We need an underwater glider for coastal research groups who survey down to 1,000 m and are tired of booking ship time. No propeller, and no wings either, because wings get broken off alongside small boats. Our first units go to two university teams this season, and those people will open, recharge and refit them on a quay. After that we expect 30 a year. A small precision machine shop builds them with two fitters. At that number we can't wait for casting dies or big moulds.

It has to last 50 days on a charge at about half a knot, hold a survey line and turn inside a 30 m radius. Packed, it must go into a crate 2.3 m long, 650 mm wide and 600 mm high. I'd like 59 kg in air, so three people can lift it into an inflatable. It carries 8 kg of the user's own instruments in dry space, as well as a conductivity, temperature and depth probe, an oxygen sensor, an altimeter and two optical sensors, with room for two more of those. Users' subsea connectors all have 7/16-20 UNF stems. Our charging gear is for 25.2 V packs, and no single drive may be rated above 120 W.

At the surface it has to report by satellite and radio, with its antenna reaching at least half a metre above still water. Waves will hit that antenna; allow 200 N m at its root. If the electronics die or water gets in, the glider must come up without help from its main battery. Sealing is IP68, at full depth: 101 bar, in salt water, for weeks.

The designer's answer:

## What 1,000 m and 50 days ask for

- **Pressure:** 101 bar, or 10.1 MPa. On a 250 mm hull that is 10.1 × π × 125² = 496 kN on each end.
- **Energy:** 50 days is 1,200 h, so every watt of standing load takes 1.2 kWh.
- **Propulsion:** only weight and buoyancy. A change of ±500 mL gives about ±5 N.
- **Handling:** users must reach the charge socket without breaking a pressure seal, and open the hull with hand tools.

## Four choices that fix the layout

| Question | Chosen | Rejected, and why |
|---|---|---|
| Changing buoyancy | Pump oil into outside bladders | A 100 mm piston facing the sea needs 10.1 × 7,854 = 79 kN at depth. With oil, that piston sees only the hull's 0.3 bar of vacuum, 236 N |
| Steering | Slide and roll the battery inside | A rudder needs a wet actuator and does little at half a knot |
| Hull wall | 6 mm with inside ribs 7 wide and 14 deep | A plain 6 mm tube, 630 mm between supports, buckles near 7 MPa. A plain wall good for 15 MPa needs about 8.2 mm; the ribbed one averages 7.6 |
| Antenna | Folds forward along the back | Fixed astern, it would add over a metre to a 2 m body and miss the crate |

From the tail come a flooded fairing with bladders and drop weight, the aft shell with the oil unit, the main tube with the battery, the payload shell and a flooded nose. Only the three middle sections resist pressure.

## Keeping the sea out

Averaged over wall and ribs, hoop stress is about 10.1 × 125 / 7.6 = 166 MPa; midway between ribs it is somewhat higher. I estimate 210 MPa at the fillets beside the cap ledges and collapse at 1.5 times the rated depth; both need a pressure test. Each hull joint has two O-rings on a 234 mm spigot and six M5 screws. The screws don't carry the depth load, because pressure closes the joint. Two notches in each socket's rim take a lever to open it.

## Moving oil

The reservoir holds π/4 × 10² × 13.4 = 1,052 mL. It is filled with 1,000 mL, so the bladders are empty before the piston reaches its stop and the sea can't press on it there. The pump moves 0.1 mL a turn, or 4.2 mL/s, so a full stroke takes four minutes. To sink, a valve opens and the vacuum draws the oil back.

## Moving the battery

Twenty-eight cells, seven in series and four in parallel, give 25.2 V and 28 × 3.6 × 26 = 2,620 Wh. Their common centre hangs 32 mm below the hull's axis, so turning the cage banks the glider. The cage has 6804 bearings in two spoked wheels. The front bearing locates it; the rear one can slide 1 mm as the hull shortens.

| Axis | Needs | Has | Load path |
|---|---|---|---|
| Roll, ±80° | 9.9 kg × 9.81 × 0.032 m = 3.1 N m | 15 N m: worm motor 3.5 N m, gears 5:1, less losses | 18 N m peak / 0.05 m = 360 N on the teeth |
| Pitch, 110 mm | 12 kg × 9.81 = 118 N with the hull on end, plus some friction in the bushes | 300 N, current-limited, from a Tr12 × 2 screw | two 688 bearings and 8 mm plates |
| Pump | 10.1 MPa × 0.1 mL / 2π = 0.16 N m, before losses | 0.4 N m | manifold at 101 bar |

Worm and screw lock themselves, so holding an attitude takes no power. Posts stop the roll at ±82°, and polyurethane buffers stop the carriage.

## An antenna that meets waves

Two 10 mm arms straddle the upper fin and turn 150° on a 12 mm pivot. A 10 mm ball lock pin, 22 mm from the pivot, locks both positions. A wave's 200 N m puts 200 / 0.022 = 9.1 kN on it. Friction washers hold about 2 × 2,000 N × 0.3 × 8.3 mm = 10 N m while someone fits the pin.

## Coming up with everything dead

A stainless weight of about 0.93 kg hangs on a burn wire. A separate board with its own 9 V battery fires it on a leak, on lost contact with the flight processor, or on command. That its battery can still do so after 50 days must be worked out. In water the weight counts for 0.81 kg, while empty bladders leave the glider 0.51 kg heavy. It therefore rises with 0.3 kg to spare. A spring pushes the weight for 60 mm, clear of its well.

## Pieces for thirty a year

| Family | Material | Process, and what it asks |
|---|---|---|
| Shells, caps, reservoir | aluminium 6061-T6 | Turned; each spigot and its ring grooves cut in one chucking |
| Cage and battery plates | aluminium 6061-T6 | Laser-cut, then seats bored from one zero |
| Manifold | aluminium 6061-T6 | Milled and cross-drilled; galleries end in screw plugs |
| Roll gear; pinion | aluminium 7075-T6; stainless 303 | Hobbed; room for the hob to run out |
| Frames | titanium grade 2 | Laser-cut plates and mitred rods, welded |
| Fairings, nose tip, hatches | PA12 | Powder-printed, with pockets and bosses built in; flooded, so they bear no pressure |
| Fins, radome | phenolic laminate | Routed sheet, sawn tube; the radome must pass radio |
| Bladders | nitrile rubber | Moulded; the one family that needs a mould, and a small one |

Motors, pump, valve, cells, sensors, seals and connectors are bought.

## Wires past a turning cage

Battery power reaches the cage by a U-shaped loop and leaves through the hollow rear stub. The payload's link passes the cage in a closed duct under the tube's crown. Clear guards keep the service loops out of the moving parts. The four aft sockets differ in thread and contacts, so no plug fits the wrong one.

## Building and opening it

1. Stack the battery, build the cage round it, and slide it into the main tube between its wheels.
2. Build the oil unit on the aft cap, fill and bleed it, and fit it in the aft shell.
3. Fit trim, front cap and sensors to the payload shell.
4. Plug in both shells while they stand about 200 mm off, close them, and pull the vacuum.
5. Add frames, wet cables, fairings and antenna, then trim in a tank.

Charging and data sockets lie under two screwed hatches. For a payload, the user takes out all 27 steel weights, two of them in the aft shell, their studs and the outside plates, about 8 kg in all, and puts the instruments at the same centre.

## Check against the brief

| Target | Verdict |
|---|---|
| 1,000 m, IP68 | To be tested; the fillets have the least margin |
| Crate 2.3 × 0.65 × 0.6 m | Met: 2.01 × 0.565 × 0.48 m, antenna folded |
| 59 kg | **Missed.** The dry hull alone displaces about 59 L. With the wet pieces I estimate 65 L, and a neutral glider then weighs about 67 kg. For 59 kg it must displace 65 − 59 / 1.025 = 7.4 L less, or 150 mm of main tube, which costs nearly half the battery. I need your answer before tubes are cut: would you rather keep the 50 days and lift 67 kg, plus what a heavier drop weight and its float add, with four people? |
| 8 kg payload | Met for weight and balance if its centre lies halfway along the payload shell; it must pass a 156 mm ring of ribs, into which the optical sensors reach 5 mm. Room isn't shown: only 93 mm lies between that ring and the payload board, so we need the teams' instrument sizes, and a longer shell if they don't fit |
| Named sensors, two spare places | Met for the named sensors and for room: four ports, two blanked. **Missed** for wiring: the payload board has six sensor channels, five are taken, and the sixth goes to a spare connector in the nose. The board needs two more channels, and its 12 V supply must be worked out for them |
| 7/16-20 UNF | Met: all 11 connector, sensor and valve holes in the caps have it, 15 mm deep for 12.7 mm stems |
| 25.2 V, 120 W | Met for drives: the pump's motor is the largest, at 120 W. The pack is 25.2 V nominal but charges to 29.4 V; please confirm that your chargers do too |
| 50 days at half a knot | To be tested. On a 20° path, about 200 dives at 8 Wh leave 1.0 kWh, or 0.8 W for everything else; boards, sensors, steering and reports must be added up against it |
| Hold a line, turn inside 30 m | To be tested at sea; routes must avoid cross-currents near its own 0.26 m/s |
| Antenna half a metre up | To be tested; I estimate 0.73 m at the tip. For reports it has a satellite modem and a 900 MHz aerial, but the radio must still be chosen |
| 200 N m wave | To be tested by a pull on the mast |
| Surfaces by itself | **Missed** once 0.3 L has leaked in; otherwise to be tested. With empty bladders it has 0.3 kg to spare, which 0.3 L of leaked water, or sea water 0.5% lighter than it was trimmed for, uses up. Before any glider goes to sea, the drop weight must be made heavier, by a sum for the lightest coastal water and for a leak agreed with you, counted until it surfaces, with more float beside it so that the payload stays at 8 kg and in balance. The present weight fills its well, so room in the tail and the release's hold must still be checked |
| Quay work | Recharging met: one hatch, no pressure seal broken. Refitting to be tried, as the vacuum valve lies behind the nose fairing |
| 30 a year, no dies or big moulds | Met for tooling: the one moulded piece is a bladder 172 mm wide. The two fitters' hours aren't worked out yet |

The model still lacks the radio, the heavier drop weight, its extra float, and the payload board's two added channels with their 12 V supply. Other weak spots stay open. The centre of gravity lies only about 6 mm under the centre of buoyancy, by estimate, so trim must be careful, and the distance measured in the tank. Stainless steel and titanium on an aluminium hull rely on anodising, paint and two zinc anodes, whose life must be calculated for 50 days. The laminate's water uptake needs a soak test.

design.py (build123d, millimetres) builds the pieces and their assembly, and ends with product, the parts list, where each made piece names the folder of its shop programs. Its other words: bodies: what moves as one, the first standing still; joins: how the copies of a body hold; joints: a tree, each at 0 in the pose drawn; after: joints that move first; holds_by: the pair that keeps a setting, or hand, or load; stops: copies that meet at the end of a range; couples: gears, screws, belts and cables; springs: their two ends; cables: drawn only; order: each copy with the way it comes from, and how far; show: about six seconds of the product at work; comes_out: pulls right out; yearly: how many are made in a year; spec: the ratings, loads, sizes and flows of such a product; drives: what moves each axis; tools: tool points with their payload; balances: it walks, flies, swims or balances; unit: two parts of one bought reducer or screw; harnesses: wires and cables with their ends, holds and runs, cut to length. Part 1 of 5:

FILE: design.py
"""Wingless underwater glider for 1,000 m, with its antenna folded along its back."""

import math
from typing import NamedTuple

from build123d import *


# Sizes are in the vehicle's axes: stations x run forward from the tail's tip, y to port and z up from the hull's axis.
AXIS_Z = 240
VEHICLE = Pos(0, 0, AXIS_Z) * Rot(0, 0, 90)  # the nose points along +y
TAIL_END, TAIL, AFT, FORE, NOSE, TIP, LENGTH = 56, 310, 680, 1310, 1630, 1965, 2000
END_R, TAIL_R, HULL_R, NOSE_R, TIP_R = 38, 106, 125, 90, 33
TAIL_ARC, AFT_ARC, PAYLOAD_ARC, NOSE_ARC, TIP_ARC = 1700, 3600, 1800, 5000, 42
UP, DOWN = (0, 0, 1), (0, 0, -1)
FIT = 0.05  # off the radius of a sealed spigot, H8/f7
BREAK = 0.5  # lead-in chamfer
UNF, UNF_PITCH = 11.11, 1.27  # 7/16-20 UNF, the thread of subsea penetrators
PITCH = {3: 0.5, 4: 0.7, 5: 0.8, 6: 1, 8: 1.25, 10: 1.5, UNF: UNF_PITCH}
CLEAR = {2: 2.4, 3: 3.4, 4: 4.5, 5: 5.5, 6: 6.6, 8: 9}  # ISO 273, medium
SUNK_HEAD = 2.24  # ISO 10642, in diameters


class Bore(NamedTuple):
    """A drilled hole, which may be tapped, countersunk or reamed."""

    at: tuple
    along: tuple
    d: float
    depth: float
    thread: float = 0
    pitch: float = 0
    tapped: float = 0
    sink: float = 0
    ream: float = 0


class Turned(NamedTuple):
    """Half a section about z. Points are (r, z), rising in z, or (r, z, radius) at the end of an arc, which a negative radius curves the other way; grooves and bays are (r, from, to), sloped bays the points of their floors."""

    outside: list
    inside: list = []
    grooves: list = []
    bays: list = []
    sloped: list = []


def polar(r, angle, centre=(0, 0)):
    return centre[0] + r * math.cos(math.radians(angle)), centre[1] + r * math.sin(math.radians(angle))


def circle_of(r, count, first=0, centre=(0, 0)):
    return [polar(r, first + 360 / count * k, centre) for k in range(count)]


def tan(angle):
    return math.tan(math.radians(angle))


def skin_r(start, end, z):
    """The radius at z of an arc of the skin, from start (r, z) to end (r, z, radius)."""
    chord, radius = math.dist(start, end[:2]), end[2]
    lean = math.degrees(math.atan2(end[1] - start[1], end[0] - start[0]) + math.acos(chord / 2 / radius))
    centre = polar(radius, lean, start)
    return round(centre[0] + math.sqrt(radius**2 - (z - centre[1]) ** 2), 1)


def clear(at, m, wall, along=DOWN, sink=0):
    return Bore(at, along, CLEAR[m], wall + 1, sink=sink)


def tapped(at, m, length, along=DOWN, pitch=0, depth=0):
    pitch = pitch or PITCH[m]
    return Bore(at, along, math.ceil(round(10 * (m - pitch), 3)) / 10, depth or length + 2 * pitch, m, pitch, length)


def inward(r, angle, z):
    """The mouth and the direction of a radial hole."""
    return {"at": (*polar(r, angle), z), "along": (*polar(-1, angle), 0)}


# ---- Pressure hull
TUBE_L, AFT_L, PAYLOAD_L = FORE - AFT, AFT - TAIL, NOSE - FORE
WALL, RIB_R, RIB_W, BAYS, COLLAR = 6, 105, 7, 10, 8.5  # at 1,000 m walls and ports bear 180 MPa, and the fillets of the run-ins 210; all three sections collapse at 1.5 times that depth
AFT_WALL, AFT_BAYS, PAYLOAD_WALL, PAYLOAD_BAYS = 5.5, 5, 5, 2
RUN_IN_R, AFT_RUN_IN, FRONT_RUN_IN, BAND_RUN_IN = 6, (5, 24), (4.5, 24), (2.5, 18)  # where a wall meets a ledge or the band, it thickens by so much over such a length
BAY_FLAT = 6  # the grooving tool leaves a flat at a sloped bay's deep end
PRY_W, PRY_DEPTH = 24, 3  # two notches in each socket's rim, to lever it off its rings
SPIGOT_L, SPIGOT_BORE, SEAL_R, LAND_R, LAND_L, LEAD_IN = 36, 103, 117, 118.5, 15, 4
CORD, GLAND_W, GLAND_D = 3.53, 4.8, 2.8  # AS568 series 200 and its static gland
SPIGOT_GLANDS = (20, 28)  # from the shoulder
JOINT_SCREW_X, JOINT_HEAD_R, JOINT_ANGLES = 8, 124.1, range(0, 360, 60)
WHEEL_SCREWS = circle_of(108.5, 8, 22.5)
BAY_L = (TUBE_L - 2 * COLLAR - (BAYS - 1) * RIB_W) / BAYS
SPIGOT = [(SEAL_R - 0.8, -SPIGOT_L), (SEAL_R - FIT, 2 - SPIGOT_L), (SEAL_R - FIT, BREAK - LAND_L), (LAND_R - FIT, BREAK - LAND_L), (LAND_R - FIT, 0), (HULL_R - BREAK, 0), (HULL_R, BREAK)]
MOUTH = [(SPIGOT_BORE + BREAK, -SPIGOT_L), (SPIGOT_BORE, BREAK - SPIGOT_L), (SPIGOT_BORE, COLLAR), (RIB_R, COLLAR)]
TUBE_BAYS = [(HULL_R - WALL, COLLAR + k * (BAY_L + RIB_W), COLLAR + k * (BAY_L + RIB_W) + BAY_L) for k in range(BAYS)]
RELIEF_R, RELIEF_START = 112, -2  # the collars are relieved behind the joint screws
SOCKET = [(LAND_R + BREAK, 0), (LAND_R, BREAK), (LAND_R, LAND_L), (SEAL_R, LAND_L + LEAD_IN)]


def far_end(points, length):
    return [(r, length - z) for r, z in reversed(points)]


def run_in(skin, wall, end, way, extra, length):
    """From a bay's end, a fillet and a taper down to the plain wall; extra is what the wall gains at that end."""
    corner, plain = skin_r(*skin, end) - wall - extra, skin_r(*skin, end + way * length) - wall
    slope = math.atan((plain - corner) / length)
    leg = RUN_IN_R * math.tan(math.pi / 4 - slope / 2)
    return [(corner - leg, end), (corner + leg * math.sin(slope), end + way * leg * math.cos(slope), RUN_IN_R), (plain, end + way * length)]


def backward(points):
    """The same lines and arcs, from the other end."""
    return [(*p[:2], *q[2:]) for p, q in zip(points[::-1], [()] + points[:0:-1])]


def sloped_bays(skin, shallow, deep, count, wall, first, last=None):
    """Equal bays between ribs, whose floors follow the skin, each from its shallow end; first and last are the run-ins at the two ends of the row."""
    way = math.copysign(1, deep - shallow)
    pitch, floors = (deep - shallow + way * RIB_W) / count, []
    for k in range(count):
        a, b = shallow + k * pitch, shallow + (k + 1) * pitch - way * RIB_W
        start = [(skin_r(*skin, a) - wall, a)] if k else run_in(skin, wall, a, way, *first)
        end = backward(run_in(skin, wall, b - way * BAY_FLAT, -way, *last)) if last and k == count - 1 else [(skin_r(*skin, b - way * BAY_FLAT) - wall, b - way * BAY_FLAT)]
        floors.append([*start, end[0], *[(r, z + way * BAY_FLAT, *arc) for r, z, *arc in end]])
    return floors


MAIN_TUBE = Turned(
    SPIGOT + far_end(SPIGOT, TUBE_L),
    MOUTH + far_end(MOUTH, TUBE_L),
    [(SEAL_R - GLAND_D, z, z + GLAND_W) for s in SPIGOT_GLANDS for z in (-s - GLAND_W, TUBE_L + s)],
    [(RELIEF_R, RELIEF_START, COLLAR), *TUBE_BAYS, (RELIEF_R, TUBE_L - COLLAR, TUBE_L - RELIEF_START)],
)
MAIN_TUBE_HOLES = [
    *[tapped(m=5, length=9.6, **inward(LAND_R, a, z)) for z in (-JOINT_SCREW_X, TUBE_L + JOINT_SCREW_X) for a in JOINT_ANGLES],
    *[tapped((*p, z), 4, 9.5, into) for z, into in ((-SPIGOT_L, UP), (TUBE_L + SPIGOT_L, DOWN)) for p in WHEEL_SCREWS],
]

# Each cap sits on a ledge inside a flooded skirt, which also takes the fairing's spigot.
CAP_FLANGE, CAP_T, LEDGE, CAP_GLANDS = 8, 28, 22, (12, 19.5)
AFT_CAP_X, AFT_SKIRT_R, AFT_SEAL_R = 334, 101, 88
FRONT_CAP_X, FRONT_SKIRT_R, FRONT_SEAL_R, FRONT_CAP_WEB, FRONT_POCKET_R = 1608, 85, 72, 27, 58
AFT_BOSS_R, AFT_BOSS_H, AFT_BOSS_FILLET = 36, 7, 5  # a boss on the wet face strengthens the aft cap round its oil ports
AFT_CAP_SCREWS = circle_of((AFT_SKIRT_R + AFT_SEAL_R) / 2, 6)
FRONT_SCREW_R = (FRONT_SKIRT_R + FRONT_SEAL_R) / 2
FRONT_CAP_SCREWS = circle_of(FRONT_SCREW_R, 6)
FAIRING_SCREW_X, FAIRING_ANGLES, TAIL_HEAD_R, NOSE_HEAD_R, VENT_D = 9, range(45, 360, 90), 106.4, 90.7, 4
AFT_SEAT, FRONT_SEAT = AFT_CAP_X + CAP_FLANGE - TAIL, FRONT_CAP_X - CAP_FLANGE - FORE


def sunk(head_r, angle, z, m):
    """A countersunk hole through a shell, for a head whose top lies at head_r."""
    return clear(m=m, wall=9, sink=SUNK_HEAD * m + 6, **inward(head_r + 3, angle, z))


AFT_SKIN, AFT_RIB_RS = [(TAIL_R, BREAK), (HULL_R, AFT_L - BREAK, AFT_ARC)], (95, 107)  # the ribs' crests lie on a cone
AFT_FLOORS = sloped_bays(AFT_SKIN, AFT_SEAT + LEDGE, AFT_L - SPIGOT_L - 2, AFT_BAYS, AFT_WALL, AFT_RUN_IN)
AFT_LAST_RIB = AFT_FLOORS[-1][0][1]
AFT_SHELL = Turned(
    [(TAIL_R - BREAK, 0), *AFT_SKIN, (HULL_R - BREAK, AFT_L)],
    [(AFT_SKIRT_R + BREAK, 0), (AFT_SKIRT_R, BREAK), (AFT_SKIRT_R, AFT_SEAT), (AFT_SEAL_R + 1, AFT_SEAT), (AFT_SEAL_R, AFT_SEAT + 3), (AFT_SEAL_R, AFT_SEAT + LEDGE),
     (AFT_RIB_RS[0], AFT_SEAT + LEDGE), (AFT_RIB_RS[1], AFT_LAST_RIB), (SEAL_R, AFT_LAST_RIB), *far_end(SOCKET, AFT_L)],
    sloped=AFT_FLOORS,
)
AFT_SHELL_HOLES = [
    *[sunk(JOINT_HEAD_R, a, AFT_L - JOINT_SCREW_X, 5) for a in JOINT_ANGLES],
    *[sunk(TAIL_HEAD_R, a, FAIRING_SCREW_X, 4) for a in FAIRING_ANGLES],
    *[tapped((*p, AFT_SEAT), 5, 13.5, UP) for p in AFT_CAP_SCREWS],
    *[Bore(d=VENT_D, depth=18, **inward(AFT_SKIRT_R + 16, a, AFT_SEAT - CAP_FLANGE - VENT_D)) for a in (90, 270)],  # the skirt's vent and drain
]

PORT_X, PORT_ANGLES, PORT_D, PORT_SEAT_D, PORT_SEAT_R, PUCK_SCREW_Y = 106, range(0, 360, 90), 48, 72, 115, 30
PORT_TURN = 45  # the shell is fitted with two ports looking up and two down
# A deep rib on each side of the ports takes the hoop load past them
BAND_R, BAND_START, BAND_END, BAND_BAY_R, BAND_BAY_L, PAYLOAD_RIB_R = 78, 67, 141, 106, 42, 93
TOE_R, TOE_START = SEAL_R - 3, SPIGOT_L + 10  # the socket's wall thickens toward the band
PAYLOAD_SKIN = [(HULL_R, BREAK), (NOSE_R, PAYLOAD_L - BREAK, PAYLOAD_ARC)]
PAYLOAD_FLOORS = sloped_bays(PAYLOAD_SKIN, FRONT_SEAT - LEDGE, BAND_END, PAYLOAD_BAYS, PAYLOAD_WALL, FRONT_RUN_IN, BAND_RUN_IN)
PAYLOAD_SHELL = Turned(
    [(HULL_R - BREAK, 0), *PAYLOAD_SKIN, (NOSE_R - BREAK, PAYLOAD_L)],
    [*SOCKET, (SEAL_R, TOE_START), (TOE_R, BAND_START - RUN_IN_R), (TOE_R - RUN_IN_R, BAND_START, RUN_IN_R), (BAND_R, BAND_START),
     (BAND_R, FRONT_SEAT - LEDGE), (FRONT_SEAL_R, FRONT_SEAT - LEDGE), (FRONT_SEAL_R, FRONT_SEAT - 3), (FRONT_SEAL_R + 1, FRONT_SEAT), (FRONT_SKIRT_R, FRONT_SEAT),
     (FRONT_SKIRT_R, PAYLOAD_L - BREAK), (FRONT_SKIRT_R + BREAK, PAYLOAD_L)],
    bays=[(BAND_BAY_R, PORT_X - BAND_BAY_L / 2, PORT_X + BAND_BAY_L / 2), (PAYLOAD_RIB_R, PAYLOAD_FLOORS[1][0][1], PAYLOAD_FLOORS[0][-1][1])],
    sloped=PAYLOAD_FLOORS,
)
# Stacks on studs, three in the payload shell and one on the ballast ring, make it neutral and level in sea water.
# With the trim plates they have the rated payload's mass and centre, so that it takes their place
TRIM_R, TRIM_W, TRIM_T, TRIM_ARC, TRIM_STUDS = 79, 23, 10, 116, (-45, 45)
TRIM_STACKS, TRIM_STUD_L, TRIM_STUD_IN = {90: 7, 210: 9, 330: 9}, 120, 10  # turn: weights
AFT_TRIM_TURN, AFT_TRIM_WEIGHTS, AFT_STUD_L, M6_NUT_H = 325, 2, 45, 5.2
PAYLOAD_SHELL_HOLES = [
    *[tapped((*polar(TRIM_R, a + turn - PORT_TURN), FRONT_SEAT - LEDGE), 6, TRIM_STUD_IN + 1.5, UP) for a in TRIM_STUDS for turn in TRIM_STACKS],
    *[sunk(JOINT_HEAD_R, a - PORT_TURN, JOINT_SCREW_X, 5) for a in JOINT_ANGLES],
    *[sunk(NOSE_HEAD_R, a - PORT_TURN, PAYLOAD_L - FAIRING_SCREW_X, 4) for a in FAIRING_ANGLES],
    *[tapped((*p, FRONT_SEAT), 5, 13.5) for p in circle_of(FRONT_SCREW_R, 6, -PORT_TURN)],
]
PORT_HOLES = [tapped((*polar(y, a + 90, polar(PORT_SEAT_R, a)), PORT_X), 4, 7.5, (*polar(-1, a), 0)) for a in PORT_ANGLES for y in (-PUCK_SCREW_Y, PUCK_SCREW_Y)]

PUCK_T, PUCK_GLAND_X, PUCK_GLAND_W, PUCK_GLAND_D, PUCK_CORD = 4, -7, 3.6, 2.05, 2.62
BLANK_L, OPTICAL_L, PUCK_PLAY = 11, 42, 0.2  # a port closes by 0.14 at 1,000 m
PUCK_HOLES = [clear((0, y, PUCK_T), 4, PUCK_T, sink=SUNK_HEAD * 4) for y in (-PUCK_SCREW_Y, PUCK_SCREW_Y)]


def puck(length):
    r, rim = (PORT_D - PUCK_PLAY) / 2, PORT_SEAT_D / 2 - 0.2
    return Turned([(r - 0.7, -length), (r, 2 - length), (r, 0), (rim, 0), (rim, PUCK_T - BREAK), (rim - BREAK, PUCK_T)], grooves=[(PORT_D / 2 - PUCK_GLAND_D, PUCK_GLAND_X, PUCK_GLAND_X + PUCK_GLAND_W)])


def cap(skirt_r, seal_r, inside=(), boss=()):
    rim, r = skirt_r - 0.2, seal_r - FIT
    return Turned([*boss, (rim - BREAK, 0), (rim, BREAK), (rim, CAP_FLANGE - 1), (rim - 1, CAP_FLANGE), (r, CAP_FLANGE), (r, CAP_T - 1.5), (r - 0.6, CAP_T)], list(inside), [(seal_r - GLAND_D, z, z + GLAND_W) for z in CAP_GLANDS])


# ---- Ballast unit
MANIFOLD_X, MANIFOLD_T = AFT_CAP_X + CAP_T, 44
MANIFOLD_TOP, MANIFOLD_SIDE, MANIFOLD_CORNER = 36, -64, 9
MANIFOLD_OUTLINE = [(MANIFOLD_SIDE, MANIFOLD_TOP), (MANIFOLD_SIDE, -48), (-22, -70), (-6, -70), (43, -26), (46, 6), (70, 20), (70, MANIFOLD_TOP)]
MANIFOLD_SCREWS, MANIFOLD_SINK_D, MANIFOLD_SINK = [(-24, 8), (30, 18), (-22, -42)], 11, 19
PUMP_AT, VALVE_AT, RESERVOIR_AT = (-48, 8), (-48, -38), (26, -18)
BLADDER_PORTS, PORT_RING_D, PORT_RING_DEPTH = [(0, -10), (0, 23)], 18, 1.5
CAVITY_M, CAVITY_PITCH, CAVITY_THREAD, CAVITY_DEPTH, CAVITY_NOSE_D, CAVITY_NOSE_L = 20, 1.5, 12, 22, 10, 33  # cartridge cavity M20 x 1.5
CAVITY_SEAT_D, CAVITY_SEAT_L, SEAL_LEAD = 21.5, 3, 1.5  # the seat of the cartridge's mouth ring; its nose ring enters by a lead-in of 30 degrees
LOW_GALLERY, HIGH_GALLERY = 25.5, 7.5  # from the manifold's back: the reservoir's side, the bladders' side
RESERVOIR_X = MANIFOLD_X + MANIFOLD_T
RESERVOIR_R, RESERVOIR_WALL, RESERVOIR_FLOOR, OIL_STROKE, PISTON_L, PISTON_WEB, PISTON_GLAND = 50, 2, 4, 134, 30, 10, 3  # 1,052 mL from stop to stop
# The hull's 0.3 bar of vacuum draws the piston with 235 N, and with 190 N once its air is 15 K warmer; the PTFE seal and guide rings break out at 35 N
PISTON_GAP, PISTON_SKIRT_R, PISTON_FLOOR, PISTON_POCKET_RS = 0.2, 44.5, 3, (8, 42)
LIP_SEAL_H, LIP_SEAL_W, LIP_T, WEAR_RING_T, WEAR_RING_W, WEAR_RING_XS = 3.1, 4.4, 0.7, 1.5, 4, (10, 23)
OIL_CHARGE = 127  # of the stroke: 1,000 mL, so the bladders are empty before the piston stops, and the sea can't press on the reservoir
RESERVOIR_L, NECK_R, NECK_L, NECK_GLAND, NECK_GLAND_W = RESERVOIR_FLOOR + OIL_STROKE + PISTON_L, 12, 8, -5.7, 2.7
PISTON_X = RESERVOIR_X + RESERVOIR_FLOOR  # surfaced, with all the oil outside
STAYS, STAY_D, STAY_STUD = [(62, 28), (-16, 24), (-14, -62)], 8, 9
RING_X, RING_R, RING_T, RING_RIM, RING_SILL = RESERVOIR_X + RESERVOIR_L, 85, 6, 9, 33
RING_WIRE_WAY, AFT_TRIM_STUDS = (-40, -60), [polar(TRIM_R, a + AFT_TRIM_TURN) for a in TRIM_STUDS]
RING_WINDOWS = [((-50, -18), 40), (RING_WIRE_WAY, 12), *[(p, 18) for p in circle_of(32, 4, 0, RESERVOIR_AT)]]
PUMP_R, PUMP_L, PUMP_MOTOR_L, VALVE_R, VALVE_L = 20, 48, 80, 14, 62
TRAY_X, TRAY_T, TRAY_W, TRAY_TAB_Y, TRAY_TAB_W, TRAY_TAB_H, TRAY_SCREW_Z = MANIFOLD_X + 26, 3, 104, 40, 20, 20, 23
TRAY_SCREWS = [(7, -28), (7, 42)]
BOARD_T, BOARD_LIFT = 1.6, 8
NAV_X, NAV_L, NAV_W = 486, 160, 104
LEAD_NOTCH_X, LEAD_NOTCH = 527, (32, 26)  # in tray and board, for the pump's and the valve's leads
NAV_HOLES = [(u * (NAV_L / 2 - 5), v * (NAV_W / 2 - 5)) for u in (-1, 1) for v in (-1, 1)]
SENSOR_W, SENSOR_H, SENSOR_SCREWS = 30, 20, [(-11, -11), (11, 11)]  # draw-wire sensor
MODEM, MODEM_AT, MODEM_LIFT, MODEM_SCREWS = (29.6, 31.5, 8.1), (-12, 1), 4, [(-12.2, -13.2), (12.2, 13.2)]  # Iridium 9603, on a Samtec SS4 socket
ABORT_AT, ABORT_L, ABORT_W, ABORT_CORNER = (-33, -21), 78, 68, 10
ABORT_HOLES = [(u * (ABORT_L / 2 - 9), v * (ABORT_W / 2 - 7)) for u in (-1, 1) for v in (-1, 1)]
LEAK_PROBE = (16, 8, 3)


def gallery(at, along, depth):
    return tapped(at, 8, 9.5, along, 1, depth)  # closed by a plug DIN 908 M8 x 1


GALLERIES = [
    *[gallery((PUMP_AT[0], MANIFOLD_TOP, z), (0, -1, 0), MANIFOLD_TOP - VALVE_AT[1]) for z in (LOW_GALLERY, HIGH_GALLERY)],
    gallery((MANIFOLD_SIDE, RESERVOIR_AT[1], LOW_GALLERY), (1, 0, 0), RESERVOIR_AT[0] - MANIFOLD_SIDE - 6),
    gallery((MANIFOLD_SIDE, BLADDER_PORTS[0][1], HIGH_GALLERY), (1, 0, 0), 4 - MANIFOLD_SIDE),
    gallery((0, MANIFOLD_TOP, HIGH_GALLERY + 1), (0, -1, 0), MANIFOLD_TOP - BLADDER_PORTS[0][1]),
]
MANIFOLD_FACE_HOLES = [
    *[clear((*p, MANIFOLD_T), 6, MANIFOLD_T) for p in MANIFOLD_SCREWS],
    *[tapped((*p, MANIFOLD_T), 5, STAY_STUD + 1.5) for p in STAYS],
    *[Bore((*p, MANIFOLD_T), DOWN, CAVITY_NOSE_D - 0.2, CAVITY_NOSE_L + 4, ream=CAVITY_NOSE_D) for p in (PUMP_AT, VALVE_AT)],
    Bore((*RESERVOIR_AT, MANIFOLD_T), DOWN, 16, CAVITY_DEPTH + 1),
]
MANIFOLD_LEAD_INS = [  # for the O-rings: place, bore, depth of its mouth, length
    (RESERVOIR_AT, 2 * NECK_R, 0, SEAL_LEAD),
    *[row for p in (PUMP_AT, VALVE_AT) for row in ((p, CAVITY_SEAT_D, 0, SEAL_LEAD / 2), (p, CAVITY_NOSE_D, CAVITY_DEPTH, SEAL_LEAD))],
]
MANIFOLD_BACK_HOLES = [Bore((*p, 0), UP, 5, HIGH_GALLERY) for p in BLADDER_PORTS]
MANIFOLD_EDGE_HOLES = GALLERIES + [tapped((y, MANIFOLD_TOP, TRAY_X + x - MANIFOLD_X), 4, 7.5, (0, -1, 0)) for x, y in TRAY_SCREWS]
RESERVOIR = Turned(
    [(NECK_R - 0.5, -NECK_L), (NECK_R - FIT, 1 - NECK_L), (NECK_R - FIT, 0), (RESERVOIR_R + RESERVOIR_WALL - 1, 0), (RESERVOIR_R + RESERVOIR_WALL, 1), (RESERVOIR_R + RESERVOIR_WALL, RESERVOIR_L)],
    [(6, -NECK_L), (6, RESERVOIR_FLOOR), (RESERVOIR_R, RESERVOIR_FLOOR), (RESERVOIR_R, RESERVOIR_L - 3), (RESERVOIR_R + 1, RESERVOIR_L)],
    [(NECK_R - 1.55, NECK_GLAND, NECK_GLAND + NECK_GLAND_W)],
)
PISTON_R, WEAR_RING_R = RESERVOIR_R - PISTON_GAP, RESERVOIR_R - FIT - WEAR_RING_T
SEAL_STEP_R = RESERVOIR_R - LIP_SEAL_H + 0.7  # a stepped gland: the seal is pushed over a low ramp
PISTON = Turned(
    [(SEAL_STEP_R - 0.8, 0), (SEAL_STEP_R, 2), (SEAL_STEP_R, PISTON_GLAND + GLAND_W), (PISTON_R, PISTON_GLAND + GLAND_W), (PISTON_R, PISTON_L - BREAK), (PISTON_R - BREAK, PISTON_L)],
    [(0, PISTON_WEB), (PISTON_SKIRT_R, PISTON_WEB), (PISTON_SKIRT_R, PISTON_L)],
    [(RESERVOIR_R - LIP_SEAL_H, PISTON_GLAND, PISTON_GLAND + GLAND_W), *[(WEAR_RING_R, x - 0.1, x + WEAR_RING_W + 0.1) for x in WEAR_RING_XS]],
)
PISTON_HOLES = [tapped((0, 0, PISTON_WEB), 3, 7)]
STAY = Turned([(1.9, -STAY_STUD), (2.5, 0.6 - STAY_STUD), (2.5, 0), (STAY_D / 2, 0), (STAY_D / 2, RESERVOIR_L - BREAK), (STAY_D / 2 - BREAK, RESERVOIR_L)], grooves=[(1.9, -2, 0)])
STAY_HOLES = [tapped((0, 0, RESERVOIR_L), 5, 12)]
RING_HOLES = [
    *[clear((*p, RING_T), 5, RING_T) for p in STAYS],
    *[tapped((RESERVOIR_AT[0] + y, RESERVOIR_AT[1] + z, RING_T), 3, RING_T + 1.5) for y, z in SENSOR_SCREWS],
    *[tapped((y, TRAY_SCREW_Z, RING_T), 4, RING_T + 1.5) for y in (-TRAY_TAB_Y, TRAY_TAB_Y)],
    *[tapped((ABORT_AT[0] + y, ABORT_AT[1] + z, RING_T), 3, RING_T + 1.5) for y, z in ABORT_HOLES],
    *[tapped((*p, RING_T), 6, RING_T + 2) for p in AFT_TRIM_STUDS],
    Bore((*RESERVOIR_AT, RING_T), DOWN, 6, RING_T + 1),
]
BAG_L, BAG_W, BAG_END_W, BAG_H, BAG_CORNER, BAG_WALL, BAG_NECK_L, BAG_NECK_R = 148, 172, 110, 16, 30, 2, 16, 5  # a bladder as moulded, without a seam, full with 500 mL
SEAL_T, NIPPLE_AF, NIPPLE_HEX, NIPPLE_L, NIPPLE_THREAD = 1.5, 19, 7, 30, 13
AFT_BOSS_X = AFT_CAP_X - AFT_BOSS_H
BAG_X = AFT_BOSS_X - 10
NIPPLE = Turned(
    [(UNF / 2 - 1, -NIPPLE_THREAD), (UNF / 2, 1 - NIPPLE_THREAD), (UNF / 2, 0), (11, 0), (11, NIPPLE_HEX), (BAG_NECK_R + 0.5, NIPPLE_HEX), (BAG_NECK_R + 0.5, NIPPLE_L - 4), (BAG_NECK_R - 0.7, NIPPLE_L)],
    grooves=[(4.6, -3, 0), (BAG_NECK_R, NIPPLE_HEX, NIPPLE_L - 6)],
)
NIPPLE_HOLES = [Bore((0, 0, -NIPPLE_THREAD), UP, 5, NIPPLE_THREAD + NIPPLE_L - 6), Bore((0, 0, NIPPLE_L), DOWN, 2, 7)]  # a mouth that the empty bladder can't be pressed into

# ---- What stands on the caps, and the wet frames
CHARGE_AT, ETHERNET_AT, AERIAL_AT, DEPTH_AT, RELEASE_AT = (36, 54), (-36, 54), (0, 53), (18, -60), (42, -38)
VACUUM_AT, ANODE_AT, FRONT_ANODE_AT = (0, -46), (-24, -57), (0, 42)
PROBE_LEAD_AT, ALTIMETER_LEAD_AT, SPARE_AT, OPTODE_AT, COMPASS_AT = (-22, 14), (22, -26), (22, 14), (-22, -26), (0, -6)
AFT_PENETRATORS = [CHARGE_AT, ETHERNET_AT, AERIAL_AT, RELEASE_AT, DEPTH_AT]
FRONT_PENETRATORS = [SPARE_AT, PROBE_LEAD_AT, ALTIMETER_LEAD_AT, OPTODE_AT, VACUUM_AT, COMPASS_AT]
STEM_L, HEX_H, SOCKET_L, PLUG_L, SHORT_PLUG_L = 12.7, 9, 16, 55, 36
CHARGE_D, SENSOR_D, DATA_D, AERIAL_D, RELEASE_D = 16, 15, 14, 12, 11  # the sockets differ in thread and contacts, so that no plug fits another
FRAME_T, FRAME_RIM, NOSE_ROD_D = 5, 13, 6
TAIL_PLATE_T, TAIL_ROD_D, TAIL_LOBE_R = 8, 16, 9.5  # for a wave's 200 N m on the antenna; the rods are solid, and weigh against the payload
TAIL_RING_R, TAIL_ROD_TILT, TAIL_ROD_ANGLES, TAIL_DISC_X = 83, 12.5, (90, 227, 313), 64  # no rod lies under a hatch
NOSE_RING_R, NOSE_ROD_TILT, NOSE_ROD_ANGLES, NOSE_DISC_X, NOSE_DISC_R = 67, -8.5, (45, 135, 270), 1850, 36
TAIL_RING_SCREWS = [polar(TAIL_RING_R, a + beside) for a in TAIL_ROD_ANGLES for beside in (-11, 11)]
NOSE_RING_SCREWS, ALTIMETER_SCREWS = circle_of(NOSE_RING_R, 3, 90), circle_of(18, 3, 30)
TAIL_ROD_SPAN, NOSE_ROD_SPAN = AFT_CAP_X - TAIL_DISC_X - 2 * TAIL_PLATE_T, NOSE_DISC_X - FRONT_CAP_X - FRAME_T
ALTIMETER_D, ALTIMETER_L = 62, 55
BEAM_Z, BEAM_DIP, TRANSDUCER_D, TRANSDUCER_L, BEAM_WINDOW_D = 23, 70, 30, 38, 38  # the beam stands plumb in a dive of 20 degrees
PAYLOAD_HOLES, PAYLOAD_LIFT, PAYLOAD_AF, PAYLOAD_EYE = circle_of(50, 4, 45), 35, 118, 30
PAYLOAD_BOARD_X = FRONT_CAP_X - FRONT_CAP_WEB - PAYLOAD_LIFT
AFT_CAP = cap(AFT_SKIRT_R, AFT_SEAL_R, boss=[(AFT_BOSS_R - BREAK, -AFT_BOSS_H), (AFT_BOSS_R, BREAK - AFT_BOSS_H), (AFT_BOSS_R, -AFT_BOSS_FILLET), (AFT_BOSS_R + AFT_BOSS_FILLET, 0, -AFT_BOSS_FILLET)])
AFT_CAP_HOLES = [
    *[tapped((*p, 0), UNF, 15, UP, depth=CAP_T + 1) for p in AFT_PENETRATORS],
    *[tapped((*p, -AFT_BOSS_H), UNF, 15, UP, depth=AFT_BOSS_H + CAP_T + 1) for p in BLADDER_PORTS],
    *[clear((*p, 0), 5, CAP_FLANGE, UP) for p in AFT_CAP_SCREWS],
    *[tapped((*p, 0), 5, 9.5, UP) for p in TAIL_RING_SCREWS],
    *[tapped((*p, CAP_T), 6, 12) for p in MANIFOLD_SCREWS],
    tapped((*ANODE_AT, 0), 6, 10, UP),
]
FRONT_CAP = cap(FRONT_SKIRT_R, FRONT_SEAL_R, [(0, FRONT_CAP_WEB), (FRONT_POCKET_R, FRONT_CAP_WEB), (FRONT_POCKET_R, CAP_T)])
FRONT_CAP_HOLES = [
    *[tapped((*p, 0), UNF, 15, UP, depth=FRONT_CAP_WEB + 1) for p in FRONT_PENETRATORS],
    *[clear((*p, 0), 5, CAP_FLANGE, UP) for p in FRONT_CAP_SCREWS],
    *[tapped((*p, 0), 5, 8.5, UP) for p in NOSE_RING_SCREWS],
    *[tapped((*p, FRONT_CAP_WEB), 3, 7) for p in PAYLOAD_HOLES],
    tapped((*FRONT_ANODE_AT, 0), 6, 10, UP),
]

# ---- Fairings, fins and the probe
SKIN, PRINT_GAP, FAIRING_SPIGOT, FAIRING_BAND, INSERT_D, FLOOD_D = 3, 0.3, 16, 8, 5, 8
TAIL_L, NOSE_L, TIP_SEAT_R, TIP_SEAT_L = TAIL - TAIL_END, TIP - NOSE, 29, 12
TIP_WALL, TIP_SCREW_X, TIP_HEAD_R, TIP_ANGLES, TIP_INSERT_D = 5, 6.5, 33.6, (90, 210, 330), 4
TAIL_FAIRING = Turned(
    [(END_R - 2, 0), (END_R + 0.6, 2), (TAIL_R, TAIL_L, TAIL_ARC), (AFT_SKIRT_R - PRINT_GAP, TAIL_L), (AFT_SKIRT_R - PRINT_GAP, TAIL_L + FAIRING_SPIGOT - 1), (AFT_SKIRT_R - 1, TAIL_L + FAIRING_SPIGOT)],
    [(0, 4), (END_R - 2, 4), (TAIL_R - 5.7, TAIL_L - 14, TAIL_ARC), (AFT_SKIRT_R - FAIRING_BAND, TAIL_L - 4), (AFT_SKIRT_R - FAIRING_BAND, TAIL_L + FAIRING_SPIGOT)],
)
NOSE_FAIRING = Turned(
    [(FRONT_SKIRT_R - 1, -FAIRING_SPIGOT), (FRONT_SKIRT_R - PRINT_GAP, 1 - FAIRING_SPIGOT), (FRONT_SKIRT_R - PRINT_GAP, 0), (NOSE_R, 0), (TIP_R, NOSE_L, NOSE_ARC)],
    [(FRONT_SKIRT_R - FAIRING_BAND, -FAIRING_SPIGOT), (FRONT_SKIRT_R - FAIRING_BAND, 3), (NOSE_R - 4.6, 12), (TIP_R, NOSE_L - TIP_SEAT_L - 3, NOSE_ARC), (TIP_SEAT_R, NOSE_L - TIP_SEAT_L), (TIP_SEAT_R, NOSE_L)],
)
NOSE_TIP = Turned(
    [(TIP_SEAT_R - 1, -TIP_SEAT_L), (TIP_SEAT_R - 0.15, 1 - TIP_SEAT_L), (TIP_SEAT_R - 0.15, 0), (TIP_R, 0), (0, LENGTH - TIP, TIP_ARC)],
    [(TIP_SEAT_R - TIP_WALL, -TIP_SEAT_L), (TIP_SEAT_R - TIP_WALL, 6), (0, LENGTH - TIP - TIP_WALL, TIP_ARC)],
)
# The optode stands in a keyhole in the port flank, with its foil 14 out in the stream
OPTODE_X, OPTODE_SLOPE, OPTODE_R, OPTODE_IN, OPTODE_PROUD, OPTODE_STUB = 60, -8.5, 13, 40, 14, 16
LUG_W, LUG_T, LUG_SCREW_X = 12, 4, 26
OPTODE_SEAT = Pos(skin_r(*NOSE_FAIRING.outside[3:], OPTODE_X), 0, OPTODE_X) * Rot(0, 90 + OPTODE_SLOPE, 0) * Pos(0, 0, -LUG_T)
TAIL_FLOODS, NOSE_FLOODS, TAIL_DRAINS = (40,), (30, 315), (242, 298)  # rows of flood and vent holes
HATCH_L, HATCH_WS, HATCH_T, HATCH_CORNER, HATCH_LEDGE, HATCH_END, HATCH_BOSS = 136, (126, 84), 5, 12, 4, 14, 11  # one over the charge and one over the data socket
HATCH_X, HATCH_SLOPE, HATCH_ANGLES = 180, 13.3, FAIRING_ANGLES[:2]
HATCH_R = skin_r(*TAIL_FAIRING.outside[1:3], HATCH_X)
HATCH_PLACE = Rot(0, 0, HATCH_ANGLES[0]) * Pos(HATCH_R, 0, HATCH_X) * Rot(0, 90 + HATCH_SLOPE, 0)
HATCH_TURNS = [Rot(0, 0, a - HATCH_ANGLES[0]) for a in HATCH_ANGLES]
HATCH_SCREWS = [HATCH_PLACE * Pos(s * (HATCH_L - HATCH_END) / 2, 0, -1.4) for s in (-1, 1)]
# Fine trim from outside: two pockets under each fairing take up to three plates of 50 g each
FINE_L, FINE_W, FINE_T, FINE_CORNER, FINE_PLATES, FINE_DEPTH, FINE_ANGLES = 80, 40, 2, 6, 1, 8, (220, 320)
TAIL_POCKETS, NOSE_POCKETS = [[Rot(0, 0, a) * Pos(skin_r(*skin, z), 0, z) * Rot(0, 90 + slope, 0) * Pos(0, 0, -FINE_DEPTH) for a in FINE_ANGLES]
                              for skin, z, slope in ((TAIL_FAIRING.outside[1:3], 190, 13), (NOSE_FAIRING.outside[3:], 58, -8.5))]
# A float lines the fairing round the frame, and carries the nose when the payload bay is full
FLOAT_START, FLOAT_KNEE, FLOAT_END, FLOAT_GLUE, FLOAT_MOUTH_R, FLOAT_VENT_R = 14, 84, 310, 0.2, 47, 8
FLOAT_R, FLOAT_END_R = [skin_r(*NOSE_FAIRING.inside[2:4], z) - FLOAT_GLUE for z in (FLOAT_KNEE, FLOAT_END)]
FLOAT_BORES = [(NOSE_DISC_R + 1.5, NOSE_DISC_X + FRAME_T + 2 - NOSE), (ALTIMETER_D / 2 + 1.5, NOSE_DISC_X + FRAME_T + ALTIMETER_L + 2 - NOSE)]
NOSE_FLOAT = Turned(
    [(FLOAT_R, FLOAT_START), (FLOAT_R, FLOAT_KNEE), (FLOAT_END_R, FLOAT_END, NOSE_ARC)],
    [(FLOAT_MOUTH_R, FLOAT_START), (FLOAT_BORES[0][0], FLOAT_KNEE), FLOAT_BORES[0], (FLOAT_BORES[1][0], FLOAT_BORES[0][1]), FLOAT_BORES[1], (FLOAT_VENT_R, FLOAT_BORES[1][1]), (FLOAT_VENT_R, FLOAT_END)],
)
# Slots for the probe and its shelf, the lower rod and the transducer, the optode, and the trim pockets. Angle: widths aft and forward, end, floor
FLOAT_SLOTS = {90: (100, 66, 214, 0), 270: (36, 36, 286, 0), 0: (36, 36, 82, 0), **{a: (49, 49, 108, 65) for a in FINE_ANGLES}}
SPAN, FIN_T, FIN_EDGE, ROOT_SLOPE, ROOT_START = 565, 6, 2, 15, 18
CHEEK_W, CHEEK_H, CHEEK_END, FIN_SCREW_H, FIN_SCREW_END = 18, 22, 14, 14, 42  # the cheeks that hold a fin's root


class Fin(NamedTuple):
    root: float  # where the root ends, along the fairing's slope
    reach: float
    tip: tuple  # stations of the tip's corners
    corner: float
    eyes: tuple = ()  # small holes, along the fairing's slope and out from it


SIDE_FIN, UPRIGHT_FIN = Fin(240, SPAN / 2, (38, 128), 30), Fin(185, AXIS_Z, (55, 112), 14, ((100, 48),))
PROBE_X, PROBE_L, PROBE_W, PROBE_H, PROBE_CORNER, PROBE_SCREWS, PROBE_GRIP = 1745, 174, 62, 46, 14, (-55, 35), 30
SHELF = (-65, 48)  # the probe's shelf, along its slope
PROBE_TILT = math.degrees(math.atan(-tan(NOSE_ROD_TILT) * math.sin(math.radians(NOSE_ROD_ANGLES[0]))))
PROBE_STUB = (60, 0, -14)  # where its lead leaves

# ---- Drop weight
# Its screw is turned three quarters past seating. The release's wave spring then holds it in a seat of 45 degrees with 150 N, up to 5 g, and the burn wire is only pulled.
WELL_X, WELL_R, WELL_SEAT_R, WELL_FLARE, WELL_ROOF, ROOF_T, WELL_VENTS, WELL_VENT_D = 272, 28.5, 22.5, 7, -49, 5, circle_of(17, 6), 8
WEIGHT_R, WEIGHT_GAP, WEIGHT_L, WEIGHT_POCKET, WEIGHT_POCKET_R, DROP = 27.5, 2, 47, 30, 12.5, 60
WEIGHT_TOP_R, FLUSH_HOLES, FLUSH_D = WELL_SEAT_R + WEIGHT_GAP, circle_of(8.2, 4), 3.5
# The release drops into the roof from above, so its cable passes no hole. Flats key it there, a circlip keeps it once fired, and its fork keeps the anchor from twisting or bending the wire.
RELEASE_R, RELEASE_L, RELEASE_NECK_R, RELEASE_HEAD_R, RELEASE_HEAD_H, WAVE_H = 5.6, 13, 7.5, 10, 7, 4
FORK_L, TONGUE_W, CATHODE_ZS, CATHODE_T, ANCHOR_THREAD = 7.5, 6, (-12, -4), 0.5, 9.5
RELEASE_COLLAR_R, RELEASE_COLLAR_L, RELEASE_CLIP_Z = 6, 3.5, -1.5
RELEASE_CLIP = (11.5, 1, 3.3, 1.8, 2.4)  # DIN 471, 12 x 1: groove, thickness, lug, back and gap
LINK_D, LINK_BARE, LINK_ROOT = 0.8, 3, 5  # all else is moulded in PEEK: 7.5 mm2 of wire are wet, and 12 mAh part it
RELEASE_NECK_L, ANCHOR_TOP = ROOF_T + WAVE_H, -RELEASE_L - LINK_BARE
SPRING_D, SPRING_WIRE, SPRING_L = 23, 1.5, WEIGHT_GAP + WEIGHT_POCKET
SPRING_FREE = SPRING_L + DROP + 4  # it pushes until the weight has left the well
WEIGHT_RIM_R = WEIGHT_R + (WEIGHT_L - 6) * tan(WELL_FLARE)
DROP_WEIGHT = Turned(
    [(WEIGHT_RIM_R - 2, -WEIGHT_L), (WEIGHT_RIM_R, 2 - WEIGHT_L), (WEIGHT_RIM_R, 3 - WEIGHT_L), (WEIGHT_R, WEIGHT_TOP_R - WEIGHT_R), (WEIGHT_TOP_R, 0)],
    [(0, -WEIGHT_POCKET), (WEIGHT_POCKET_R, -WEIGHT_POCKET), (WEIGHT_POCKET_R, 0)],
)
DROP_WEIGHT_HOLES = [clear((0, 0, -WEIGHT_L), 4, WEIGHT_L - WEIGHT_POCKET, UP, SUNK_HEAD * 4), *[Bore((*p, -WEIGHT_L), UP, FLUSH_D, WEIGHT_L - WEIGHT_POCKET + 1) for p in FLUSH_HOLES]]

# ---- Antenna. It floods and drains by its foot and a vent in its head, so that only 0.4 L has to be lifted out of the sea
PIVOT_X, POST_W, FOLD = 22, 26, 150
# A wave's 200 N m puts 9.1 kN on the pivot and on the lock pin; both arms bear on plain shank, which bends at 200 and 340 MPa
PIVOT_D, PIVOT_M, PIVOT_SHOULDER, PIVOT_THREAD, PIVOT_SHIM_T = 12, 10, 50, 16.4, 1
ARM_T, ARM_W, ARM_BOSS_R, ARM_RISE, ARM_KNEE = 10, 28, 32, 76, 60
WASHER_D, WASHER_T, SEAT_WASHER_T = 21, 2, 2  # two friction washers under 2 kN hold 10 N m; the antenna weighs 7
DISC_D, DISC_BORE, DISC_T, DISC_RISE = 20, 10.2, 0.9, 0.15  # DIN 2093, pressed down from a rise of 0.55
LOCK_R, LOCK_PIN, LOCK_GRIP, LOCK_TRAVEL = 22, 10, 50, 70  # a ball lock pin through both arms and the post
STOP_R, STOP_D, STOP_END_D, STOP_ANGLE = 17, 12, 10, 180 - FOLD / 2
EYE_X, EYE_D, EYE_WIRE, EYE_COLLAR, EYE_SHANK = 35, 36, 8, 20, 13  # DIN 580 M8, for the handling line
MAST_Z, FOOT_X, FOOT_R, FOOT_FLATS, FOOT_SCREWS, SLEEVE = 156, 265, 19, 62, ((5, 20), (-5, 52)), 40
MAST_X, RADOME_X, LENS_X, HEAD_X, ANTENNA_L = 335, 655, 1065, 1205, 1000
MAST_D, MAST_WALL, RADOME_D, RADOME_BORE, LENS_BORE, LENS_SPIGOT, HEAD_D = 31.75, 1.6, 44, 41, 36, 15, 58
HEAD_WALL, HEAD_ARC, HEAD_VENT_D, COLLAR_LIP = 2, 22, 6, 3
ARM_Y, STOP_AT, HEAD_L = POST_W / 2 + WASHER_T, polar(STOP_R, STOP_ANGLE), MAST_X + ANTENNA_L - HEAD_X
COAX_D, COAX_AT = 3, (11, 28)  # the coaxial cable, and where it leaves the tail
POST_SCREWS = (-10, 10)
POST_FACE_HOLES = [Bore((x, 0, POST_W), DOWN, d - 0.2, POST_W + 2, ream=d + play) for x, d, play in ((0, PIVOT_D, 0.03), (LOCK_R, LOCK_PIN, 0.1))]
POST_END_HOLES = [*[tapped((TAIL_DISC_X - PIVOT_X, z, POST_W / 2), 8, 14, (-1, 0, 0)) for z in POST_SCREWS], tapped((EYE_X - PIVOT_X, -PIVOT_X, POST_W / 2), 8, EYE_SHANK + 2, (0, 1, 0), depth=EYE_SHANK + 4)]
ARM_HOLES = [
    *[Bore((*p, ARM_T), DOWN, d - 0.2, ARM_T + 2, ream=d + 0.03) for p, d in (((0, 0), PIVOT_D), (STOP_AT, STOP_END_D))],
    *[Bore((*polar(LOCK_R, -a), ARM_T), DOWN, LOCK_PIN + 0.2, ARM_T + 1, sink=LOCK_PIN + 2) for a in (0, FOLD)],
    *[clear((FOOT_X + x - PIVOT_X, MAST_Z + z, ARM_T), 6, ARM_T) for z, x in FOOT_SCREWS],
]
FRICTION_WASHER = Turned([(WASHER_D / 2, 0), (WASHER_D / 2, WASHER_T)], [(PIVOT_D / 2 + 0.1, 0), (PIVOT_D / 2 + 0.1, WASHER_T)])
STOP_END = [(STOP_END_D / 2 - BREAK, BREAK - ARM_T), (STOP_END_D / 2, 2 * BREAK - ARM_T), (STOP_END_D / 2, 0.3), (STOP_D / 2, 0.3)]
STOP_PIN = Turned(STOP_END + far_end(STOP_END, 2 * ARM_Y))
FOOT_L, FOOT_PLUG_R = MAST_X - FOOT_X, MAST_D / 2 - MAST_WALL - 0.1
MAST_FOOT = Turned([(FOOT_R - 2, 0), (FOOT_R, 2), (FOOT_R, FOOT_L - 2), (FOOT_R - 2, FOOT_L), (FOOT_PLUG_R, FOOT_L), (FOOT_PLUG_R, FOOT_L + SLEEVE - 1), (FOOT_PLUG_R - 1, FOOT_L + SLEEVE)])
FOOT_BORE = [Bore((0, 0, 0), UP, 12, FOOT_L), Bore((0, 0, FOOT_L + SLEEVE), DOWN, 20, SLEEVE + 4)]
FOOT_HOLES = [tapped((s * ARM_Y, *p), 6, ARM_Y + 2, (-s, 0, 0)) for s in (-1, 1) for p in FOOT_SCREWS]
RADOME_COLLAR = Turned(
    [(RADOME_D / 2 - 1, 0), (RADOME_D / 2, 1), (RADOME_D / 2, COLLAR_LIP), (RADOME_BORE / 2 - 0.1, COLLAR_LIP), (RADOME_BORE / 2 - 0.1, SLEEVE + COLLAR_LIP - BREAK), (RADOME_BORE / 2 - 0.6, SLEEVE + COLLAR_LIP)],
    [(16 + BREAK, 0), (16, BREAK), (16, SLEEVE), (14, SLEEVE), (14, SLEEVE + COLLAR_LIP)],
)
LENS_END = [(RADOME_BORE / 2 - 0.6, -LENS_SPIGOT), (RADOME_BORE / 2 - 0.1, BREAK - LENS_SPIGOT), (RADOME_BORE / 2 - 0.1, 0), (RADOME_D / 2, 0)]
STROBE_LENS = Turned(LENS_END + far_end(LENS_END, HEAD_X - LENS_X), [(LENS_BORE / 2, -LENS_SPIGOT), (LENS_BORE / 2, HEAD_X - LENS_X + LENS_SPIGOT)])

ANTENNA_HEAD = Turned(
    [(RADOME_D / 2, 0), (HEAD_D / 2, 12), (HEAD_D / 2, HEAD_L - HEAD_ARC), (HEAD_D / 2 - HEAD_ARC, HEAD_L, HEAD_ARC)],
    [(RADOME_BORE / 2 + 0.1, 0), (RADOME_BORE / 2 + 0.1, LENS_SPIGOT), (HEAD_D / 2 - HEAD_WALL, LENS_SPIGOT + 2), (HEAD_D / 2 - HEAD_WALL, HEAD_L - HEAD_ARC),
     (HEAD_D / 2 - HEAD_ARC, HEAD_L - HEAD_WALL, HEAD_ARC - HEAD_WALL), (HEAD_VENT_D / 2, HEAD_L - HEAD_WALL), (HEAD_VENT_D / 2, HEAD_L)],
)

# ---- Spoked wheels and roll cage
ROLL, ROLL_END, STROKE = 80, 82, 110
ROLL_POST_R, ROLL_POST_D, ROLL_POST_L, CAGE_POST_ANGLE = 86, 12, 16, 112.5  # a post on the cage meets one of two on the front wheel's spokes
CAGE_POST_AT, WHEEL_POSTS = polar(ROLL_POST_R, CAGE_POST_ANGLE), circle_of(ROLL_POST_R, 2, CAGE_POST_ANGLE - 90)
WHEEL_R, WHEEL_FLANGE, WHEEL_T, WHEEL_HUB_R, WHEEL_RIM_R, SPOKES, SPOKE_W, WINDOW_CORNER = 113, 8, 12, 31, 97, 8, 8, 5.5
# The payload link passes the cage in a closed duct, which lies in a slot of each wheel; a guard shuts each wheel's windows against the service loops, and keeps the duct in
DUCT_W, DUCT_H, DUCT_WALL, DUCT_FLOOR, DUCT_END_PLAY, DUCT_SLOT, DUCT_BRIDGE = 10, 6, 0.8, 96.8, 1, (15.4, 6.2), 6
GUARD_R, GUARD_T, GUARD_EYE_R, GUARD_NOTCH, GUARD_SCREWS = 104, 1, 29, (7, 20), circle_of(94, SPOKES, 180 / SPOKES)
LINK_TIE, TAIL_TIE, TRUNK_TIE, TIE_HOLE_D = (60, 67.5), (83, 112.5), (66, 247.5), 4  # where the bundles are tied round the spokes: radius, angle
DUCT_Z = DUCT_FLOOR + DUCT_H / 2
BEARING_6804, BEARING_688, BEARING_LIP = (20, 32, 7), (8, 16, 5), 3
REAR_WHEEL_X, FRONT_WHEEL_X = AFT - SPIGOT_L - WHEEL_FLANGE, FORE + SPIGOT_L + WHEEL_FLANGE
DUCT_L = FRONT_WHEEL_X - REAR_WHEEL_X - DUCT_END_PLAY
GEAR_SCREWS, POT_POSTS, POT_LIFT, POT_PLATE_T = circle_of(22, 4, 45), circle_of(24, 2), 20, 2
PLAY = 0.02  # of a bearing's seat H7
FLOAT, SHIM_T = 1, 0.5  # the rear roll bearing slides as the hull shortens with depth; a shim sets the lead screw's end play
CLIP_GROOVE_D, CLIP_SLOT, CLIP_T, CLIP_END = 19, 1.3, 1.2, 3.5  # DIN 471, 20 x 1.2
SEAT_R, JOURNAL_R = (BEARING_6804[1] + PLAY) / 2, BEARING_6804[0] / 2 + 0.005
SPOKED_WHEEL = Turned(
    [(WHEEL_R - BREAK, 0), (WHEEL_R, BREAK), (WHEEL_R, WHEEL_FLANGE), (SPIGOT_BORE - FIT, WHEEL_FLANGE), (SPIGOT_BORE - FIT, WHEEL_T - BREAK), (SPIGOT_BORE - FIT - BREAK, WHEEL_T)],
    [(SEAT_R - 1.5, 0), (SEAT_R - 1.5, BEARING_LIP), (SEAT_R, BEARING_LIP), (SEAT_R, WHEEL_T - BREAK), (SEAT_R + BREAK, WHEEL_T)],
)
WHEEL_HOLES = [*[clear((*p, 0), 4, WHEEL_T, UP) for p in WHEEL_SCREWS + GEAR_SCREWS + [(-y, z) for y, z in WHEEL_POSTS]], *[tapped((*p, 0), 3, 7, UP, depth=WHEEL_T + 1) for p in POT_POSTS + GUARD_SCREWS]]
CAGE_R, PLATE_T, FRONT_PLATE_T, BUFFER_L = 95, 8, 4, 20
MODULES, MODULE_L, PACK_PLATE_T, LINER_T = 4, 84, 5, 1
END_PLATE_T = PACK_PLATE_T + LINER_T
REAR_PLATE_X = 655
BATTERY_X = REAR_PLATE_X + PLATE_T + BUFFER_L + STROKE / 2
BATTERY_FACE = BATTERY_X + MODULES * MODULE_L + 2 * END_PLATE_T
MOTOR_PLATE_X, FRONT_PLATE_X = BATTERY_FACE + STROKE / 2 + BUFFER_L, 1316
RUN_X, BAY_X = REAR_PLATE_X + PLATE_T, MOTOR_PLATE_X + PLATE_T
RUN_L = MOTOR_PLATE_X - RUN_X
GUIDES, GUIDE_D, GUIDE_SEAT = [(-76, 30), (76, 30)], 12, 2
BARS, BAR_W = [(-40, 74), (40, 74)], 12
PILLARS, PILLAR_D = [polar(84, a) for a in (35, 145, 200, 340)], 10
SCREW_AT, BUFFER_AT, PITCH_SENSOR_AT = (0, 38), (0, -66), (48, 22)
SWITCH_X, SWITCH_L, SWITCH_Y = [BATTERY_FACE - PACK_PLATE_T / 2 + s * (STROKE / 2 + 1) for s in (-1, 1)], 25, -48.5
STUB_PILOT_R, STUB_FLANGE_R, STUB_FLANGE_T, STUB_SHOULDER_R, STUB_SCREWS = 11, 22, 5, 11.5, circle_of(16.5, 4, 45)
STUB_NOSE_R, STUB_NOSE_L, STUB_BORE = 7, 12, 14
FRONT_STUB_X = FRONT_PLATE_X + FRONT_PLATE_T
REAR_REACH = REAR_PLATE_X - REAR_WHEEL_X - BEARING_LIP - FLOAT
FRONT_REACH = FRONT_WHEEL_X - FRONT_STUB_X - BEARING_LIP


def stub(reach, beyond=0):
    """Pilot, flange, shoulder and a journal 20 k5 for a bearing that ends at reach."""
    shoulder, end = reach - BEARING_6804[2], reach + beyond
    return [(STUB_PILOT_R - BREAK, -3.5), (STUB_PILOT_R - 0.02, -3), (STUB_PILOT_R - 0.02, 0), (STUB_FLANGE_R, 0), (STUB_FLANGE_R, STUB_FLANGE_T), (STUB_SHOULDER_R, STUB_FLANGE_T),
            (STUB_SHOULDER_R, shoulder), (JOURNAL_R, shoulder), (JOURNAL_R, end - BREAK), (JOURNAL_R - BREAK, end)]


def rod(d, length):
    """A rod with a tapped hole M5 in each end."""
    return Turned([(d / 2 - BREAK, 0), (d / 2, BREAK), (d / 2, length - BREAK), (d / 2 - BREAK, length)]), [tapped((0, 0, 0), 5, 14, UP), tapped((0, 0, length), 5, 14)]


STUB_HOLES = [tapped((*p, 0), 4, STUB_FLANGE_T + 1.5, UP) for p in STUB_SCREWS]
REAR_STUB = Turned(stub(REAR_REACH), [(STUB_BORE / 2 + 1.5, -3.5), (STUB_BORE / 2, -2), (STUB_BORE / 2, REAR_REACH - 1), (STUB_BORE / 2 + 1, REAR_REACH)])
FRONT_STUB = Turned(
    stub(FRONT_REACH, CLIP_END) + [(STUB_NOSE_R, FRONT_REACH + CLIP_END), (STUB_NOSE_R, FRONT_REACH + STUB_NOSE_L - BREAK), (STUB_NOSE_R - BREAK, FRONT_REACH + STUB_NOSE_L)],
    grooves=[(CLIP_GROOVE_D / 2, FRONT_REACH, FRONT_REACH + CLIP_SLOT)],
)
POT_SCREW_X = FRONT_REACH + 8
FRONT_STUB_BORE = [Bore((0, 0, FRONT_REACH + STUB_NOSE_L), DOWN, 5.8, 10, ream=6.05)]
FRONT_STUB_HOLES = STUB_HOLES + [tapped(m=3, length=5.5, **inward(STUB_NOSE_R, 90, POT_SCREW_X))]
GUIDE_ROD, PILLAR = rod(GUIDE_D, RUN_L + 2 * GUIDE_SEAT), rod(PILLAR_D, FRONT_PLATE_X - BAY_X)
ROLL_POST = rod(ROLL_POST_D, ROLL_POST_L)[0], [tapped((0, 0, 0), 4, 10, UP)]
TIE_BAR_HOLES = [tapped((0, 0, 0), 5, 10, UP), tapped((0, 0, RUN_L), 5, 10), *[tapped((BAR_W / 2, 0, x - RUN_X), 5, BAR_W + 1, (-1, 0, 0), 0.5) for x in SWITCH_X]]
LIGHTENING = [*[((s * y, z), d) for s in (-1, 1) for y, z, d in ((55, -16, 60), (30, -66, 30))], ((-40, 42), 40), ((0, 70), 34)]
TRUNK_TIE_AT, TRUNK_TIE_TURN = (34, 46), 60
REAR_PLATE_HOLES = [
    *[clear((*p, PLATE_T), 5, PLATE_T) for p in GUIDES + BARS],
    *[clear((*p, PLATE_T), 4, PLATE_T) for p in STUB_SCREWS + circle_of(4.5, 2, TRUNK_TIE_TURN + 90, TRUNK_TIE_AT)],
    tapped((*BUFFER_AT, PLATE_T), 4, PLATE_T + 1.5),
    Bore((*SCREW_AT, PLATE_T), DOWN, 13.5, PLATE_T + 1),
]
BELL_R, BELL_FLANGE_R, BELL_FLANGE_T, BELL_SEAT, BELL_L, BELL_END, BELL_BORE_R = 20, 29, 5, 1.5, 37.5, 4, 17.25
BELL_X, BELL_SCREWS = BAY_X - BELL_SEAT, circle_of(24.5, 3, 30)
PITCH_MOTOR_X, PITCH_MOTOR_SCREWS = BELL_X + BELL_L, circle_of(14, 4, 45)
PITCH_MOTOR_R, PITCH_GEAR_L, PITCH_CAN_L, PITCH_BOSS_D, PITCH_TAG_Y = 18, 39.5, 57, 22, 12
SHAFT_D, SHAFT_FLAT = 8, 3  # both gear motors and the lead screw's end
COUPLING_X, COUPLING_L, COUPLING_R, COUPLING_SCREWS = BAY_X + 3, 25, 9, (6, 19)
